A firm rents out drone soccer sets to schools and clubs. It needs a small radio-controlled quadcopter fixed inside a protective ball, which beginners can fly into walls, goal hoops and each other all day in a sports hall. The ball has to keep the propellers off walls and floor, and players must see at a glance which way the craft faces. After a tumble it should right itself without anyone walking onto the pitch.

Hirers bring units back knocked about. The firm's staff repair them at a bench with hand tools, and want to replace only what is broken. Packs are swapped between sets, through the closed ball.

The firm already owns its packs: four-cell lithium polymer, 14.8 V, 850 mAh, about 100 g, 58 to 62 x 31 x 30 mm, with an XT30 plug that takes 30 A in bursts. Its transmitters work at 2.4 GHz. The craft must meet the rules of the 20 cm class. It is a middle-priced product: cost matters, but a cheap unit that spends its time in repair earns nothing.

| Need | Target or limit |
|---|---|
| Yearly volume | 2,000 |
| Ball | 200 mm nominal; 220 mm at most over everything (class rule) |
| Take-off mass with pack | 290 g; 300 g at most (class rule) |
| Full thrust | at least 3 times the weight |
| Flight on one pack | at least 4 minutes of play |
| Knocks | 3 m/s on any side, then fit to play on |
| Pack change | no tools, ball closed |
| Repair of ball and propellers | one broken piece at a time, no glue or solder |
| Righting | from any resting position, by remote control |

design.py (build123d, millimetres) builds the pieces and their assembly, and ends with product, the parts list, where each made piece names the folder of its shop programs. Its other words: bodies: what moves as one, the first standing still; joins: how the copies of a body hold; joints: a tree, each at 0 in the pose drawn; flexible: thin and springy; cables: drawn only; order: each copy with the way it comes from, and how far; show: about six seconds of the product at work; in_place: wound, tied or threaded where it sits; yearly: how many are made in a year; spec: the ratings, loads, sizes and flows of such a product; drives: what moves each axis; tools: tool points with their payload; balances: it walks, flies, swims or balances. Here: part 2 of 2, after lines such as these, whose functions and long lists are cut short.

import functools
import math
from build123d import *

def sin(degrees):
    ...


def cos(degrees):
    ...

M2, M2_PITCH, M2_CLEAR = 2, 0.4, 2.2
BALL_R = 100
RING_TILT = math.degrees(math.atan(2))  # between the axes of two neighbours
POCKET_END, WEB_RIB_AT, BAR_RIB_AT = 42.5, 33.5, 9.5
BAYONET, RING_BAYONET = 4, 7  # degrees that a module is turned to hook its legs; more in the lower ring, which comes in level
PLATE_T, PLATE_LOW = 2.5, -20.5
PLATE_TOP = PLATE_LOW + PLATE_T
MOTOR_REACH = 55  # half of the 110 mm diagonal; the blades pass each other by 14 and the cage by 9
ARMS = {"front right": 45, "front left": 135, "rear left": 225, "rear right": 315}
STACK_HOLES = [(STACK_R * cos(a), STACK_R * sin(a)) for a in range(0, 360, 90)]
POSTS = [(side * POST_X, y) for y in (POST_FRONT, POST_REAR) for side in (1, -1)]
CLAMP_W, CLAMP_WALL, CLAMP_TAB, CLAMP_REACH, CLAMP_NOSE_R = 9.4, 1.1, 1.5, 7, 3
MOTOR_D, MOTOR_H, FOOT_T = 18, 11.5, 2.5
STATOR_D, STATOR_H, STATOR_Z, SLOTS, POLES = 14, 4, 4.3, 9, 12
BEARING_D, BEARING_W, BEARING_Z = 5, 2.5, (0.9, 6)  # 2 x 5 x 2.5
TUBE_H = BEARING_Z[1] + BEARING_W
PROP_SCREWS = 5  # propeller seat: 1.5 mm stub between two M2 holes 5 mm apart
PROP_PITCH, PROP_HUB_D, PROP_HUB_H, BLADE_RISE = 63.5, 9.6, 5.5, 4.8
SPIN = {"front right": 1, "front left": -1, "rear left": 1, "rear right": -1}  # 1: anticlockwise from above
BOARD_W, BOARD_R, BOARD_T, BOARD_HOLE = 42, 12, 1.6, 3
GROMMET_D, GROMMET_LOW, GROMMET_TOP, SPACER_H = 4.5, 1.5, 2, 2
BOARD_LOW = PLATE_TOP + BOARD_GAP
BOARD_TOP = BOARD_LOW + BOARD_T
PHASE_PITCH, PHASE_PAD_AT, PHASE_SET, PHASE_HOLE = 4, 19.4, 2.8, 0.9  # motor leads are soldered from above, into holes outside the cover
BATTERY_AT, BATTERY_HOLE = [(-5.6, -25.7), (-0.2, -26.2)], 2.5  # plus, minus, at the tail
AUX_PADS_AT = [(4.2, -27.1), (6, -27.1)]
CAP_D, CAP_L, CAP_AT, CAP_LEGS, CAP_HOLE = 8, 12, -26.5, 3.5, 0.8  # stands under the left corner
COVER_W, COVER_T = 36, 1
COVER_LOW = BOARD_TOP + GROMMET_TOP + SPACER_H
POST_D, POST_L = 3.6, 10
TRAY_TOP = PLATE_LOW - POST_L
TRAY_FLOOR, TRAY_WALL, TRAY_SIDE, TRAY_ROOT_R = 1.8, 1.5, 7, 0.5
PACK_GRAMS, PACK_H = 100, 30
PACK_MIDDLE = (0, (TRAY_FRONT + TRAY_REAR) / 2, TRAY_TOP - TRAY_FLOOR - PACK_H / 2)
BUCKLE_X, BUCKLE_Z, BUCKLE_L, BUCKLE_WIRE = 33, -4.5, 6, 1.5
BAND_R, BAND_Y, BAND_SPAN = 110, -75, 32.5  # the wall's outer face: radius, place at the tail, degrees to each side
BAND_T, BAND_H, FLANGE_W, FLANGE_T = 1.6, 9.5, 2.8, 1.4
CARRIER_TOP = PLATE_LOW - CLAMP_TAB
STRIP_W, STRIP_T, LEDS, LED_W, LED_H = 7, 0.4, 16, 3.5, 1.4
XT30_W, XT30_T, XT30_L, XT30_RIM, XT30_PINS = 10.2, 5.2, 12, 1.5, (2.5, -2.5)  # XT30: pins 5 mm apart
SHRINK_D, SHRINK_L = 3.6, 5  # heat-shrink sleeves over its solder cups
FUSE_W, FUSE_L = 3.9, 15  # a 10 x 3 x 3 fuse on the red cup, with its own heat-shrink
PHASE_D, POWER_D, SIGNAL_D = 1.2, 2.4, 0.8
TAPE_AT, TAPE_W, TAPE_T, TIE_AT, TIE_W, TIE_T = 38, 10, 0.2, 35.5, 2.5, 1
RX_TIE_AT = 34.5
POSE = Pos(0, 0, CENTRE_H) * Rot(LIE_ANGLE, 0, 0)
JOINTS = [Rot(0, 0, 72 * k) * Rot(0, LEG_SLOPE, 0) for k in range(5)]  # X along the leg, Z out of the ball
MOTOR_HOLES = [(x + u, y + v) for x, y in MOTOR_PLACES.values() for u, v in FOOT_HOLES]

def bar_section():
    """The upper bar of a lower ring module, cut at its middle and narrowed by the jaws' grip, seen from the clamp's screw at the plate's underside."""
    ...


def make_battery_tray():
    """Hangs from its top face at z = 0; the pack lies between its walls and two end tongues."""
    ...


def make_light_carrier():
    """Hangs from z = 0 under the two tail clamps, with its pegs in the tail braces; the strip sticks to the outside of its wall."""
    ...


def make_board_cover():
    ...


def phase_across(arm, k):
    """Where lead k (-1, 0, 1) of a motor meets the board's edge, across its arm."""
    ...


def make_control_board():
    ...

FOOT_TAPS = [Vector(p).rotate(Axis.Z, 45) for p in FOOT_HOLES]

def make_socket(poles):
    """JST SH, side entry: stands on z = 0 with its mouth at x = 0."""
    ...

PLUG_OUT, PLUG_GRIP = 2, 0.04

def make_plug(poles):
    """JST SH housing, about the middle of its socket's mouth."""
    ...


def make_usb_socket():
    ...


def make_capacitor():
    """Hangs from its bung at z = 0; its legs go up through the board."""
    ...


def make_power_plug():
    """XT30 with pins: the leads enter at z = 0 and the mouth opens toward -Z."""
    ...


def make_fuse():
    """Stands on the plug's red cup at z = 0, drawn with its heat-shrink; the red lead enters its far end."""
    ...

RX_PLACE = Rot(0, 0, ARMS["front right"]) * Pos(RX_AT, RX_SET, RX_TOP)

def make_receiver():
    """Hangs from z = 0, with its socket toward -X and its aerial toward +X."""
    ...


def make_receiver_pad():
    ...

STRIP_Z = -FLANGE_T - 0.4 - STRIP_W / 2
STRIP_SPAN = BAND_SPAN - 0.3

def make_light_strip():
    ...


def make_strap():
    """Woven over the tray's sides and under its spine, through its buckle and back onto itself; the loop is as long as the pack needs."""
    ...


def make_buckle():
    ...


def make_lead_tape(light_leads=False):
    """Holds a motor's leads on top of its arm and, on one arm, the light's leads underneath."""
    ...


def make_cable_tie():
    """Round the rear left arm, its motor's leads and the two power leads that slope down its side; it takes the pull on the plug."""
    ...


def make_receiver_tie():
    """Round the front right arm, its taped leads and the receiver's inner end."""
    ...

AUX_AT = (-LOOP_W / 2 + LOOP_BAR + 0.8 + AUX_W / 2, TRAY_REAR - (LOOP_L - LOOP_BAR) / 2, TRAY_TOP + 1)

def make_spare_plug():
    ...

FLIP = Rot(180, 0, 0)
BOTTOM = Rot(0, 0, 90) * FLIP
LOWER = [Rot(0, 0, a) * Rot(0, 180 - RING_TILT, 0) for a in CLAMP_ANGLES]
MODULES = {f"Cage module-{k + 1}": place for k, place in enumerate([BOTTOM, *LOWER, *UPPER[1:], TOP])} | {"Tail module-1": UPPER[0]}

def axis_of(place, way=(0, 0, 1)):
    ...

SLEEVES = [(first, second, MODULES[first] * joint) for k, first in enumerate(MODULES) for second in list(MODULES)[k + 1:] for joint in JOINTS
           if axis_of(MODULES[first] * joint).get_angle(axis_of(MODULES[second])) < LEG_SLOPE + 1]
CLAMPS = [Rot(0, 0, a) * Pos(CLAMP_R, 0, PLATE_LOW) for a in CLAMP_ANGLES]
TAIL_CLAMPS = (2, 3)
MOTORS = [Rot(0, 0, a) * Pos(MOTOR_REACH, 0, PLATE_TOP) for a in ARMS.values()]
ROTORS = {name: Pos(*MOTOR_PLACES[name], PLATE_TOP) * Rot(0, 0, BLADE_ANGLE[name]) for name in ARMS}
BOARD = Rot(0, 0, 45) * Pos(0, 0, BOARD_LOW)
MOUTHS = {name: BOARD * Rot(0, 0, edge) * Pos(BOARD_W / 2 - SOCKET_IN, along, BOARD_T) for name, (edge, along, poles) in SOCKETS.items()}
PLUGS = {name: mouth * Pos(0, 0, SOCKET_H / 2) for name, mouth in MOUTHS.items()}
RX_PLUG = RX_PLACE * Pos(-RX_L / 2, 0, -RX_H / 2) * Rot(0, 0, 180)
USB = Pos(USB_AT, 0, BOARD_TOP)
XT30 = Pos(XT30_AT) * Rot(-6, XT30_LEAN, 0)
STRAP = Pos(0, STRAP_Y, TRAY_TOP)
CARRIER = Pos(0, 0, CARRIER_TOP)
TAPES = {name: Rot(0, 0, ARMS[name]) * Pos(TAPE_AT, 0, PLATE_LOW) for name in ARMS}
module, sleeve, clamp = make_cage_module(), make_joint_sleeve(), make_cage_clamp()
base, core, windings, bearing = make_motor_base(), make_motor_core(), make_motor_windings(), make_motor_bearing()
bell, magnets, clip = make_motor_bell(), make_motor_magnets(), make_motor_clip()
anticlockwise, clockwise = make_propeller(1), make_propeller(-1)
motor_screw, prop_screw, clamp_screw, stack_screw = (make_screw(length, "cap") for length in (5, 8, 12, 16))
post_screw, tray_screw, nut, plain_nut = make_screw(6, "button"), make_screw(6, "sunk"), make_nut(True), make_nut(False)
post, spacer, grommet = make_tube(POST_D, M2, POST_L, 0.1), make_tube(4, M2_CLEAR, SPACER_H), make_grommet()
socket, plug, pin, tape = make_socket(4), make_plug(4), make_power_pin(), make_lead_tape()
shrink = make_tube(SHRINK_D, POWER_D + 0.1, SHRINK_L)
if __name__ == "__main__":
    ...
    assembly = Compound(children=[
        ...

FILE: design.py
        *[POSE * place * clamp for place in CLAMPS],  # Cage clamp
        *[POSE * place * Pos(0, 0, -CLAMP_TAB - FLANGE_T * (k in TAIL_CLAMPS)) * FLIP * clamp_screw for k, place in enumerate(CLAMPS)],  # Clamp screw
        *[POSE * place * Pos(0, 0, PLATE_T + CLAMP_TAB) * nut for place in CLAMPS],  # Lock nut
        *[POSE * place * base for place in MOTORS],  # Motor base
        *[POSE * place * core for place in MOTORS],  # Motor core
        *[POSE * place * windings for place in MOTORS],  # Motor windings
        *[POSE * place * Pos(0, 0, z) * bearing for place in MOTORS for z in BEARING_Z],  # Motor bearing
        *[POSE * place * bell for place in ROTORS.values()],  # Motor bell
        *[POSE * place * magnets for place in ROTORS.values()],  # Motor magnets
        *[POSE * place * clip for place in ROTORS.values()],  # Motor clip
        *[POSE * Pos(x, y, PLATE_LOW) * FLIP * motor_screw for x, y in MOTOR_HOLES],  # Motor screw
        *[POSE * ROTORS[name] * Pos(0, 0, MOTOR_H) * anticlockwise for name in ARMS if SPIN[name] > 0],  # Propeller CCW
        *[POSE * ROTORS[name] * Pos(0, 0, MOTOR_H) * clockwise for name in ARMS if SPIN[name] < 0],  # Propeller CW
        *[POSE * place * Pos(side * PROP_SCREWS / 2, 0, MOTOR_H + PROP_HUB_H) * prop_screw for place in ROTORS.values() for side in (1, -1)],  # Propeller screw
        *[POSE * Pos(x, y, PLATE_LOW) * FLIP * stack_screw for x, y in STACK_HOLES],  # Stack screw
        *[POSE * Pos(x, y, PLATE_TOP) * plain_nut for x, y in STACK_HOLES],  # Stack nut
        *[POSE * Pos(x, y, BOARD_LOW) * grommet for x, y in STACK_HOLES],  # Grommet
        POSE * BOARD * make_control_board(),  # Control board-1
        *[POSE * MOUTHS[name] * socket for name in ("receiver", "video")],  # Four-pole socket
        POSE * MOUTHS["light"] * make_socket(3),  # Three-pole socket-1
        POSE * USB * make_usb_socket(),  # USB socket-1
        POSE * Pos(CAP_AT, 0, BOARD_LOW) * make_capacitor(),  # Capacitor-1
        *[POSE * Pos(x, y, COVER_LOW - SPACER_H) * spacer for x, y in STACK_HOLES],  # Cover spacer
        POSE * Rot(0, 0, 45) * Pos(0, 0, COVER_LOW) * make_board_cover(),  # Board cover-1
        *[POSE * Pos(x, y, COVER_LOW + COVER_T) * nut for x, y in STACK_HOLES],  # Lock nut
        *[POSE * Pos(x, y, TRAY_TOP) * post for x, y in POSTS],  # Tray post
        *[POSE * Pos(x, y, PLATE_TOP) * post_screw for x, y in POSTS],  # Post screw
        POSE * Pos(0, 0, TRAY_TOP) * make_battery_tray(),  # Battery tray-1
        *[POSE * Pos(x, y, TRAY_TOP - TRAY_FLOOR) * FLIP * tray_screw for x, y in POSTS],  # Tray screw
        POSE * STRAP * make_strap(),  # Battery strap-1
        POSE * STRAP * Pos(BUCKLE_X, 0, BUCKLE_Z) * Rot(0, 50, 0) * make_buckle(),  # Strap buckle-1
        POSE * CARRIER * make_light_carrier(),  # Light carrier-1
        POSE * CARRIER * make_light_strip(),  # Light strip-1
        *[POSE * TAPES[name] * tape for name in ("front right", "front left")],  # Lead tape
        POSE * TAPES["rear right"] * make_lead_tape(True),  # Light lead tape-1
        POSE * Rot(0, 0, ARMS["rear left"]) * Pos(TIE_AT, 0, PLATE_LOW) * make_cable_tie(),  # Cable tie-1
        POSE * TAPES["front right"] * Pos(0, 0, -TAPE_T) * make_receiver_pad(),  # Receiver pad-1
        POSE * RX_PLACE * make_receiver(),  # Receiver-1
        POSE * Rot(0, 0, ARMS["front right"]) * Pos(RX_TIE_AT, 0, PLATE_LOW) * make_receiver_tie(),  # Receiver tie-1
        *[POSE * place * plug for place in (PLUGS["receiver"], RX_PLUG)],  # Four-pole plug
        POSE * PLUGS["light"] * make_plug(3),  # Three-pole plug-1
        POSE * Pos(AUX_AT) * make_spare_plug(),  # Spare plug-1
        POSE * XT30 * make_power_plug(),  # Power plug-1
        *[POSE * XT30 * Pos(0, y, 6 - XT30_L) * pin for y in XT30_PINS],  # Power pin
        POSE * XT30 * Pos(0, XT30_PINS[0], 0) * make_fuse(),  # Fuse-1
        POSE * XT30 * Pos(0, XT30_PINS[1], 0) * shrink,  # Black sleeve-1
    ])


def spot(place, point=(0, 0, 0)):
    """A point of the craft, in the room."""
    return [round(v, 3) for v in (POSE * place * Pos(point)).position]


def way(place, direction=(0, 0, 1)):
    return [round(v, 5) for v in axis_of(POSE * place, direction).normalized()]


CRAFT = Location()


def on_arm(name, along, across, z):
    return Vector(along, across, z).rotate(Axis.Z, ARMS[name])


def lead(d, colour, points, first, last):
    points = [Vector(p) for p in points]
    steps = [(b - a).normalized() for a, b in zip(points, points[1:])]
    headings = [first, *(a + b for a, b in zip(steps, steps[1:])), last]
    return {"d": d, "finish": f"{colour} rubber", "through": [["frame", spot(CRAFT, p), way(CRAFT, h)] for p, h in zip(points, headings)]}


def motor_lead(arm, k):
    lying, across, inward = PLATE_TOP + PHASE_D / 2 + 0.1, k * (PHASE_D + 0.15), on_arm(arm, -1, 0, 0)
    land = phase_across(arm, k), BOARD_TOP + PHASE_D / 2
    route = [(MOTOR_REACH - 8, across, lying), (TAPE_AT + 4, across, lying), (TAPE_AT - 5.5, across, lying), (BOARD_W / 2 + 1, *land), (PHASE_PAD_AT, *land)]
    return lead(PHASE_D, "black", [on_arm(arm, *p) for p in route], inward, inward)


def power_lead(colour, pad, heading, route, pin, ends=(SHRINK_L, 0)):
    points = [(*pad, BOARD_TOP + POWER_D / 2), *(on_arm("rear left", *p) for p in route), *((XT30 * Pos(0, pin, z)).position for z in ends)]
    return lead(POWER_D, colour, points, heading, axis_of(XT30, (0, 0, -1)))


def strand(arm, route, k):
    """Lead k of a harness. Rows: a place on the arm, and the step from one lead to the next."""
    return [on_arm(arm, *(Vector(place) + Vector(step) * k)) for place, step in route]


def receiver_lead(colour, k):
    route = [((26.5, 6.8, -13.2), (0, 1, 0)), ((29.8, 7.4, -18.8), (0, 0.95, 0)), ((26.5, 6.2, -24.5), (0, 0.9, -0.3)),
             ((20, 5.5, -26), (-0.6, 0.6, -0.4)), ((18.5, 1.8, -25), (-0.7, -0.6, -0.2)), ((23.5, 1.3, -24), (0, -0.95, 0))]
    points = [(PLUGS["receiver"] * Pos(PLUG_OUT, k, 0)).position, *strand("front right", route, k), (RX_PLUG * Pos(PLUG_OUT, -k, 0)).position]
    return lead(SIGNAL_D, colour, points, on_arm("front right", 1, 0, 0), on_arm("front right", 1, 0, 0))


def light_lead(colour, k):
    """Under the rear right arm, through its tape and between the motor's screw heads."""
    under, z, turn, flat = PLATE_LOW - SIGNAL_D / 2 - 0.15, CARRIER_TOP + STRIP_Z, STRIP_SPAN - 0.5, (0, 0.9, 0)
    route = [((25.5, 6.5, -13.8), flat), ((27, 6, -19.5), flat), ((29, 2, -22), (0.3, 0.85, 0)),
             *[((along, 0, under), flat) for along in (TAPE_AT - 4, TAPE_AT + 5, MOTOR_REACH + 5)],
             ((66, 0.5, -21.5), flat), ((74, 6.5, -25.5), (-0.1, 0.3, 1.3)), ((81.5, 8.5, -27.5), (0, 0.1, 2))]
    radius = BAND_R + STRIP_T + SIGNAL_D / 2
    end = (radius * sin(turn), BAND_Y + BAND_R - radius * cos(turn), z + 2 * k)
    points = [(PLUGS["light"] * Pos(PLUG_OUT, k, 0)).position, *strand("rear right", route, k), end]
    return lead(SIGNAL_D, colour, points, on_arm("rear right", 1, 0, 0), (-cos(turn), -sin(turn), 0))


def spare_lead(colour, pad, k):
    points = [(*pad, BOARD_TOP + SIGNAL_D / 2), (4.6 + 0.9 * k, -30.8, -14.5), (1 + 0.9 * k, -32, -21.5), Vector(AUX_AT) + (k, 0, 0)]
    return lead(SIGNAL_D, colour, points, (0, -1, 0), (0, 0, -1))


def copies(name, *numbers):
    return [f"{name}-{n}" for n in numbers]


def put(names, place=CRAFT, direction=(0, 0, 1), travel=30, **more):
    return {"put": names, "from": way(place, direction), "travel": travel, **more}


def tapped(x, y, z0, z1, male=False):
    return {"male": male, "d": M2, "pitch": M2_PITCH, "from": [x, y, z0], "to": [x, y, z1]}


FOUR, BELOW, OUT = (1, 2, 3, 4), (0, 0, -1), (1, 0, 0)
PROPELLERS = ["Propeller CCW-1", "Propeller CW-1", "Propeller CCW-2", "Propeller CW-2"]
TURNING = [[f"Motor bell-{n}", f"Motor magnets-{n}", f"Motor clip-{n}"] for n in FOUR]
STANDING = [[f"Motor base-{n}", f"Motor core-{n}", f"Motor windings-{n}", *copies("Motor bearing", 2 * n - 1, 2 * n)] for n in FOUR]
TAPE_NAMES = ["Lead tape-1", "Lead tape-2", "Light lead tape-1"]
LOWER_NAMES = copies("Cage module", 2, 3, 4, 5, 6)


def sleeve_steps(name, there):
    return [put([f"Joint sleeve-{k + 1}"], place, travel=12) for k, (a, b, place) in enumerate(SLEEVES) if a == name and b in there or b == name and a in there]


def cage_steps(names, there):
    """Each module comes in along its axis and is turned to hook its legs; a sleeve then snaps over each new lap."""
    steps, there = [], list(there)
    for name in names:
        steps.append(put([name], MODULES[name], travel=40, turn={"at": spot(CRAFT), "axis": way(MODULES[name]), "angle": BAYONET}))
        steps += sleeve_steps(name, there)
        there.append(name)
    return steps


def ring_steps(ring):
    """The lower ring, one module at a time. On the bench its clamp is pushed over the bar where that is narrowest, and swung level;
    the module then slides onto the plate's tip, is turned to hook its legs, and is screwed before the next comes."""
    steps, there = [], []
    for k in ring:
        name, place = LOWER_NAMES[k], CLAMPS[k]
        swing = {"at": spot(place, tuple(BAR_MIDDLE)), "axis": way(place, (0, 1, 0)), "angle": round(90 - RING_TILT, 1)}
        bayonet = {"turn": {"at": spot(CRAFT), "axis": way(LOWER[k]), "angle": RING_BAYONET}} if there else {}
        steps += [{"group": f"ring {k + 1}", "steps": [put([name]), put([f"Cage clamp-{k + 1}"], LOWER[k], travel=22, turn=swing)]},
                  put([f"@ring {k + 1}"], place, OUT, 40, **bayonet), *sleeve_steps(name, there),
                  put([f"Clamp screw-{k + 1}"], direction=BELOW), put([f"Lock nut-{k + 1}"])]
        there.append(name)
    return steps


BAR_MIDDLE = bar_section().face().center().rotate(Axis.X, 90)
XT30_NAME = "XT30 power plug, male, 30 A, on 16 AWG leads with heat-shrink sleeves and a 30 A fuse in the red lead"
MOTOR = "brushless outrunner motor 1404, 4300 KV, 16.8 V 12 A, shaft 1.5"
STRAP_NAME = "hook-and-loop battery strap 12 x 200 with steel buckle"
ROTOR_NAMES = [f"{name} rotor" for name in ARMS]
CORNER = Vector(WEB_RIB_AT, 0, math.sqrt(BALL_R ** 2 - WEB_RIB_AT ** 2))  # of a module, on the ball's face


def turns(degrees, arms=ARMS):
    return {f"{name} rotor": SPIN[name] * degrees for name in arms}


product = {
    "name": "20 cm caged quadcopter",
    "yearly": 2000,
    "pieces": {
        # the cage is a spring: a hit at 3 m/s flattens it by up to 18 mm and takes its bars to yield, and about 145 N beside a rotor
        # presses it into the blades. Modules and propellers are the spare parts, and change singly.
        "Cage module": {"folder": "cage_module", "material": "PC-ABS", "finish": "#e0362c plastic"},
        "Tail module": {"folder": "cage_module", "material": "PC-ABS", "finish": "#14509e plastic"},
        "Joint sleeve": {"folder": "joint_sleeve", "material": "PA6", "finish": "clear", "flexible": True},
        # A landing at 3 m/s puts 290 MPa in the plate, which breaks at about 400; it sags about 7.6 mm, and the blades still pass each other.
        "Frame plate": {"folder": "frame_plate", "material": "carbon fibre", "finish": "black plastic"},
        # Its bar spreads a clamp by 2.9 mm, which takes 9 N and puts 42 MPa in the loop; the nylon yields at 60
        "Cage clamp": {"folder": "cage_clamp", "material": "PA6", "finish": "#f0e8e6 plastic", "flexible": True},
        "Battery tray": {"folder": "battery_tray", "material": "PA6", "finish": "#ece8ea plastic"},
        "Light carrier": {"folder": "light_carrier", "material": "PA6", "finish": "#ece8ea plastic"},
        "Board cover": {"folder": "board_cover", "material": "PVC", "finish": "#161c2a plastic"},
        "Control board": {"folder": "control_board", "material": "FR4", "finish": "black plastic"},
        "Motor base": {"bought": MOTOR, "material": "aluminium 7075", "finish": "black anodised", "grams": 1.0, "threads": [tapped(p.X, p.Y, 0, FOOT_T) for p in FOOT_TAPS]},
        "Motor core": {"bought": MOTOR, "material": "silicon steel", "finish": "steel", "grams": 2.1},
        "Motor windings": {"bought": MOTOR, "material": "copper", "finish": "copper", "grams": 1.7},
        "Motor bearing": {"bought": MOTOR, "material": "bearing steel", "finish": "steel", "grams": 0.2},
        "Motor bell": {"bought": MOTOR, "material": "aluminium and steel", "finish": "black anodised", "grams": 3.3,
                       "threads": [tapped(side * PROP_SCREWS / 2, 0, MOTOR_H, TUBE_H + 0.3) for side in (1, -1)]},
        "Motor magnets": {"bought": MOTOR, "material": "neodymium", "finish": "nickel", "grams": 1.4},
        "Motor clip": {"bought": MOTOR, "material": "spring steel", "finish": "steel", "grams": 0.02},
        "Propeller CCW": {"bought": "propeller 2.5 x 2.5 inch, three blades, anticlockwise, T-mount", "material": "PC", "finish": "#1a78e6 plastic", "grams": 1.0},
        "Propeller CW": {"bought": "propeller 2.5 x 2.5 inch, three blades, clockwise, T-mount", "material": "PC", "finish": "#1a78e6 plastic", "grams": 1.0},
        # Screws that take no lock nut carry a nylon locking patch; liquid locker would craze the propellers and the cage
        "Motor screw": {"bought": "ISO4762 M2x5", "finish": "stainless steel"},
        "Propeller screw": {"bought": "ISO4762 M2x8", "finish": "stainless steel"},
        # Clamp and stack screws stand out of their nuts, inside the cage and clear of the blades
        "Clamp screw": {"bought": "ISO4762 M2x12", "finish": "blackened steel"},
        "Stack screw": {"bought": "ISO4762 M2x16", "finish": "blackened steel"},
        "Stack nut": {"bought": "ISO4032 M2", "finish": "blackened steel"},
        "Lock nut": {"bought": "ISO10511 M2", "finish": "zinc steel"},
        "Post screw": {"bought": "button head socket screw M2 x 6", "material": "stainless steel", "finish": "stainless steel", "grams": 0.2, "threads": [tapped(0, 0, 0, -6, True)]},
        # Drawn up to 0.05 N m only, which puts 24 MPa on the nylon under a post; its patch keeps it there
        "Tray screw": {"bought": "countersunk Torx screw M2 x 6, head 3.8", "material": "steel", "finish": "blackened steel", "grams": 0.2, "threads": [tapped(0, 0, -0.9, -6, True)]},
        "Tray post": {"bought": "round standoff M2 x 10, tapped through", "material": "aluminium", "finish": "black anodised", "grams": 0.2, "threads": [tapped(0, 0, 0, POST_L)]},
        "Grommet": {"bought": "flight controller damping grommet M2 for a 3 mm hole", "material": "silicone", "finish": "#7a3f78 rubber", "grams": 0.07},
        "Cover spacer": {"bought": "nylon spacer 2.2 x 4 x 2", "material": "PA6", "finish": "black plastic", "grams": 0.02},
        "Four-pole socket": {"bought": "JST SH socket SM04B-SRSS-TB", "material": "PA6", "finish": "#d8cba8 plastic", "grams": 0.1},
        "Three-pole socket": {"bought": "JST SH socket SM03B-SRSS-TB", "material": "PA6", "finish": "#d8cba8 plastic", "grams": 0.1},
        "Four-pole plug": {"bought": "JST SH plug SHR-04V-S", "material": "PA6", "finish": "white plastic", "grams": 0.05},
        "Three-pole plug": {"bought": "JST SH plug SHR-03V-S", "material": "PA6", "finish": "white plastic", "grams": 0.05},
        "Spare plug": {"bought": "two-pole 5 V accessory plug, 2 mm pitch", "material": "PA6", "finish": "white plastic", "grams": 0.1},
        "USB socket": {"bought": "USB Type-C receptacle, 16 pins", "material": "stainless steel", "finish": "stainless steel", "grams": 0.5},
        "Capacitor": {"bought": "polymer electrolytic capacitor 330 uF 25 V, ripple 4.5 A, 8 x 12", "material": "aluminium", "finish": "black plastic", "grams": 0.9},
        "Power plug": {"bought": XT30_NAME, "material": "PA6", "finish": "#f5b50a plastic", "grams": 0.5},
        "Power pin": {"bought": XT30_NAME, "material": "brass", "finish": "gold", "grams": 0.13},
        "Fuse": {"bought": XT30_NAME, "material": "polyolefin", "finish": "red rubber", "grams": 0.6},
        "Black sleeve": {"bought": XT30_NAME, "material": "polyolefin", "finish": "black rubber", "grams": 0.03},
        "Receiver": {"bought": "radio receiver 2.4 GHz, 5 V 30 mA, serial output, with aerial", "material": "ABS", "finish": "black plastic", "grams": 2.5},
        "Receiver pad": {"bought": "double-sided foam tape 10 x 7 x 1", "material": "foam", "finish": "black rubber", "grams": 0.02},
        "Light strip": {"bought": "addressable RGB LED strip 5 V 3 W, 16 LEDs, self-adhesive", "material": "polyimide", "finish": "white plastic", "grams": 2, "flexible": True},
        "Battery strap": {"bought": STRAP_NAME, "material": "fabric", "finish": "black fabric", "grams": 2},
        "Strap buckle": {"bought": STRAP_NAME, "material": "steel", "finish": "nickel", "grams": 0.6},
        "Lead tape": {"bought": "cloth harness tape 10 mm", "material": "fabric", "finish": "black fabric", "grams": 0.05},
        "Light lead tape": {"bought": "cloth harness tape 10 mm, longer cut", "material": "fabric", "finish": "black fabric", "grams": 0.05},
        "Cable tie": {"bought": "cable tie 2.5 x 100, nylon, 80 N", "material": "pa66", "finish": "black plastic", "grams": 0.2, "flexible": True},
        "Receiver tie": {"bought": "cable tie 2.5 x 100, nylon, 80 N, longer cut", "material": "pa66", "finish": "black plastic", "grams": 0.2, "flexible": True},
    },
    "bodies": {"frame": ["Frame plate-1"],
               **{name: [*TURNING[k], PROPELLERS[k], *copies("Propeller screw", 2 * k + 1, 2 * k + 2)] for k, name in enumerate(ROTOR_NAMES)}},
    "joints": [{"name": name, "type": "hinge", "on": "frame", "moves": name, "at": spot(place, (0, 0, STATOR_Z)), "axis": way(place)} for name, place in zip(ROTOR_NAMES, MOTORS)],
    # Direct drive at 2.2 mN m per A: 8 A rated, 12 A peak; 63,600 rpm unloaded at 14.8 V.
    "drives": [{"joint": name, "by": [f"Motor base-{k + 1}", f"Motor bell-{k + 1}"], "rated": 0.018, "peak": 0.027, "speed": 63600 * 6} for k, name in enumerate(ROTOR_NAMES)],
    "joins": [
        *[[f"Joint sleeve-{k + 1}", name, "snap"] for k, (*pair, _) in enumerate(SLEEVES) for name in pair],
        *[[f"Cage clamp-{k + 1}", name, "clamp"] for k, name in enumerate(LOWER_NAMES)],
        # The capacitor's bung is also bedded in silicone on the board
        *[[name, "Control board-1", "solder"] for name in (*copies("Four-pole socket", 1, 2), "Three-pole socket-1", "USB socket-1", "Capacitor-1")],
        # The plugs are held by their series' own friction lock, and come out by hand
        ["Four-pole plug-1", "Four-pole socket-1", "press"], ["Four-pole plug-2", "Receiver-1", "press"], ["Three-pole plug-1", "Three-pole socket-1", "press"],
        ["Light carrier-1", "Frame plate-1", "press"],  # its two pegs; the clamp screws then hold it
        # Adhesive backs and tapes
        ["Light strip-1", "Light carrier-1", "glue"], ["Receiver pad-1", "Lead tape-1", "glue"], ["Receiver-1", "Receiver pad-1", "glue"],
        *[[name, "Frame plate-1", "glue"] for name in TAPE_NAMES],
        ["Cable tie-1", "Frame plate-1", "tie"], ["Receiver tie-1", "Receiver-1", "tie"],  # each closed by its ratchet, 80 N
        ["Battery strap-1", "Battery tray-1", "tie"],  # woven through the tray and closed on itself by hook and loop
    ],
    # Rails: the pack gives 14.8 V (16.8 V full) through the XT30 plug and two 16 AWG leads to the board's battery pads, its suppressor diode, the capacitor and twelve ceramics.
    #   Its planes bear 36 A. Each controller reports its current over its throttle line, and the processor holds their sum to the plug's 30 A; flight takes 9.7 A on average.
    #   5 V, 1 A from the board's step-down converter, which limits its own current: receiver (four leads), light strip (three leads), video socket and spare plug.
    #   3.3 V, 0.05 A for processor and gyroscope, from the 5 V or from the USB socket, whose data lines have a suppressor array;
    #   a second 3.3 V, 0.08 A for the four motor controllers and their current amplifiers, from the 5 V alone.
    # Each motor, 8 A at full throttle and 12 A peak, hangs by three soldered 24 AWG leads on three half bridges of 60 A switches under its edge of the board.
    #   Its controller reads a 1 milliohm shunt through an amplifier of gain 20 and holds 12 A; at 25 A, as when a blade is stopped, its comparator cuts the pulse.
    #   It is commutated from its back voltage, compared with a star point, and braked electrically. At 4 x 8 A switches and shunts lose 2.5 W.
    #   A sensor beside the switches makes the processor ease the motor current from 100 degrees C and cut it at 115.
    # There is no stop button: the transmitter disarms the motors, loss of its signal cuts them, and the XT30 plug isolates the craft.
    # A 30 A fuse at the plug guards the craft's leads; the processor reads the pack's voltage and lands at 13.2 V, and the pack is charged outside.
    "cables": [
        *[motor_lead(arm, k) for arm in ARMS for k in (-1, 0, 1)],
        power_lead("red", BATTERY_AT[0], (-1, 0, 0), [(26.2, 9.4, -13), (30.5, 6, -17.8), (TIE_AT, 4.4, -21.7), (46, 0.5, -29)], XT30_PINS[0], (FUSE_L,)),
        power_lead("black", BATTERY_AT[1], (-1, 0, 0.7), [(23, 14.4, -9.6), (29.5, 8, -12.8), (TIE_AT, 5, -17.4), (48.5, 3.5, -28)], XT30_PINS[1]),
        *[receiver_lead(colour, k - 1.5) for k, colour in enumerate(("black", "red", "yellow", "white"))],
        *[light_lead(colour, k - 1) for k, colour in enumerate(("black", "red", "yellow"))],
        spare_lead("red", AUX_PADS_AT[0], -1), spare_lead("white", AUX_PADS_AT[1], 1),
    ],
    "order": [
        put(["Frame plate-1"]),
        *[put(STANDING[k] + TURNING[k]) for k in range(4)],
        put(copies("Motor screw", *range(1, 17)), direction=BELOW),
        put(copies("Stack screw", *FOUR), direction=BELOW),
        put(copies("Stack nut", *FOUR)),
        put(copies("Tray post", *FOUR), direction=BELOW),
        put(copies("Post screw", *FOUR)),
        {"group": "board", "steps": [
            put(["Control board-1"]),
            put([*copies("Four-pole socket", 1, 2), "Three-pole socket-1", "USB socket-1"]),
            put(["Capacitor-1"], direction=BELOW),
            put(copies("Grommet", *FOUR))]},
        put(["@board"]),  # with its battery and spare leads on; the motors' leads are then soldered from above
        put(copies("Cover spacer", *FOUR)),
        put(["Board cover-1"]),
        put(copies("Lock nut", 6, 7, 8, 9)),
        {"put": TAPE_NAMES, "in_place": "wound"},
        {"put": ["Cable tie-1"], "in_place": "tied"},
        put(["Receiver pad-1"], direction=BELOW),
        put(["Receiver-1"], direction=BELOW),
        {"put": ["Receiver tie-1"], "in_place": "tied"},
        put(["Four-pole plug-1"], PLUGS["receiver"], OUT, 8),
        put(["Three-pole plug-1"], PLUGS["light"], OUT, 8),
        put(["Four-pole plug-2"], RX_PLUG, OUT, 5),
        put(["Battery tray-1"], direction=BELOW),
        put(copies("Tray screw", *FOUR), direction=BELOW),
        {"put": ["Battery strap-1", "Strap buckle-1"], "in_place": "threaded"},
        put(["Spare plug-1"], travel=10),
        put(["Power plug-1", "Power pin-1", "Power pin-2", "Fuse-1", "Black sleeve-1"], direction=BELOW),
        put(PROPELLERS),
        put(copies("Propeller screw", *range(1, 9))),
        {"group": "light bar", "steps": [put(["Light carrier-1"]), put(["Light strip-1"], direction=(0, -1, 0))]},
        put(["@light bar"], direction=BELOW),
        *ring_steps((2, 3, 4, 0, 1)),
        *cage_steps(["Cage module-1"], LOWER_NAMES),
        *cage_steps(["Tail module-1", *copies("Cage module", 7, 8, 9, 10, 11)], [*LOWER_NAMES, "Cage module-1"]),
    ],
    "tools": [{"on": "Battery tray-1", "at": spot(CRAFT, PACK_MIDDLE), "payload_kg": PACK_GRAMS / 1000}],
    "balances": True,
    "show": [
        {"light": True, "move": turns(-720, ("front right", "front left")), "seconds": 1.2},
        {"move": turns(360), "seconds": 1.8},
        {"move": turns(3600), "seconds": 3, "steady": True},
    ],
    "spec": {"size": [2 * BALL_R, 2 * BALL_R, None], "volts": 14.8,
             "grams": 290 - PACK_GRAMS,  # the take-off mass of 290 g, less the pack
             "loads": [*[{"on": name, "newtons": 2.4, "way": way(CRAFT)} for name in copies("Motor base", *FOUR)],  # full thrust
                       *[{"on": "Cage module-1", "newtons": 38, "way": way(CRAFT), "at": spot(BOTTOM * Rot(0, 0, 72 * k), CORNER)}
                         for k in range(len(JOINTS))],  # a landing at 3 m/s on the five corners of the base
                       {"on": "Battery tray-1", "newtons": 65, "way": way(CRAFT, BELOW)},  # the pack in that landing
                       *[{"on": name, "newtons": 8, "way": way(CRAFT, BELOW)} for name in copies("Motor base", *FOUR)],  # the motors in it
                       *[{"on": name, "newtons": 4, "way": way(CRAFT, BELOW)} for name in copies("Stack nut", *FOUR)],  # the board stack in it
                       {"on": "Cage module-8", "newtons": 190, "way": way(MODULES["Cage module-8"], -CORNER), "at": spot(MODULES["Cage module-8"], CORNER)}]},  # the same blow on one corner
}
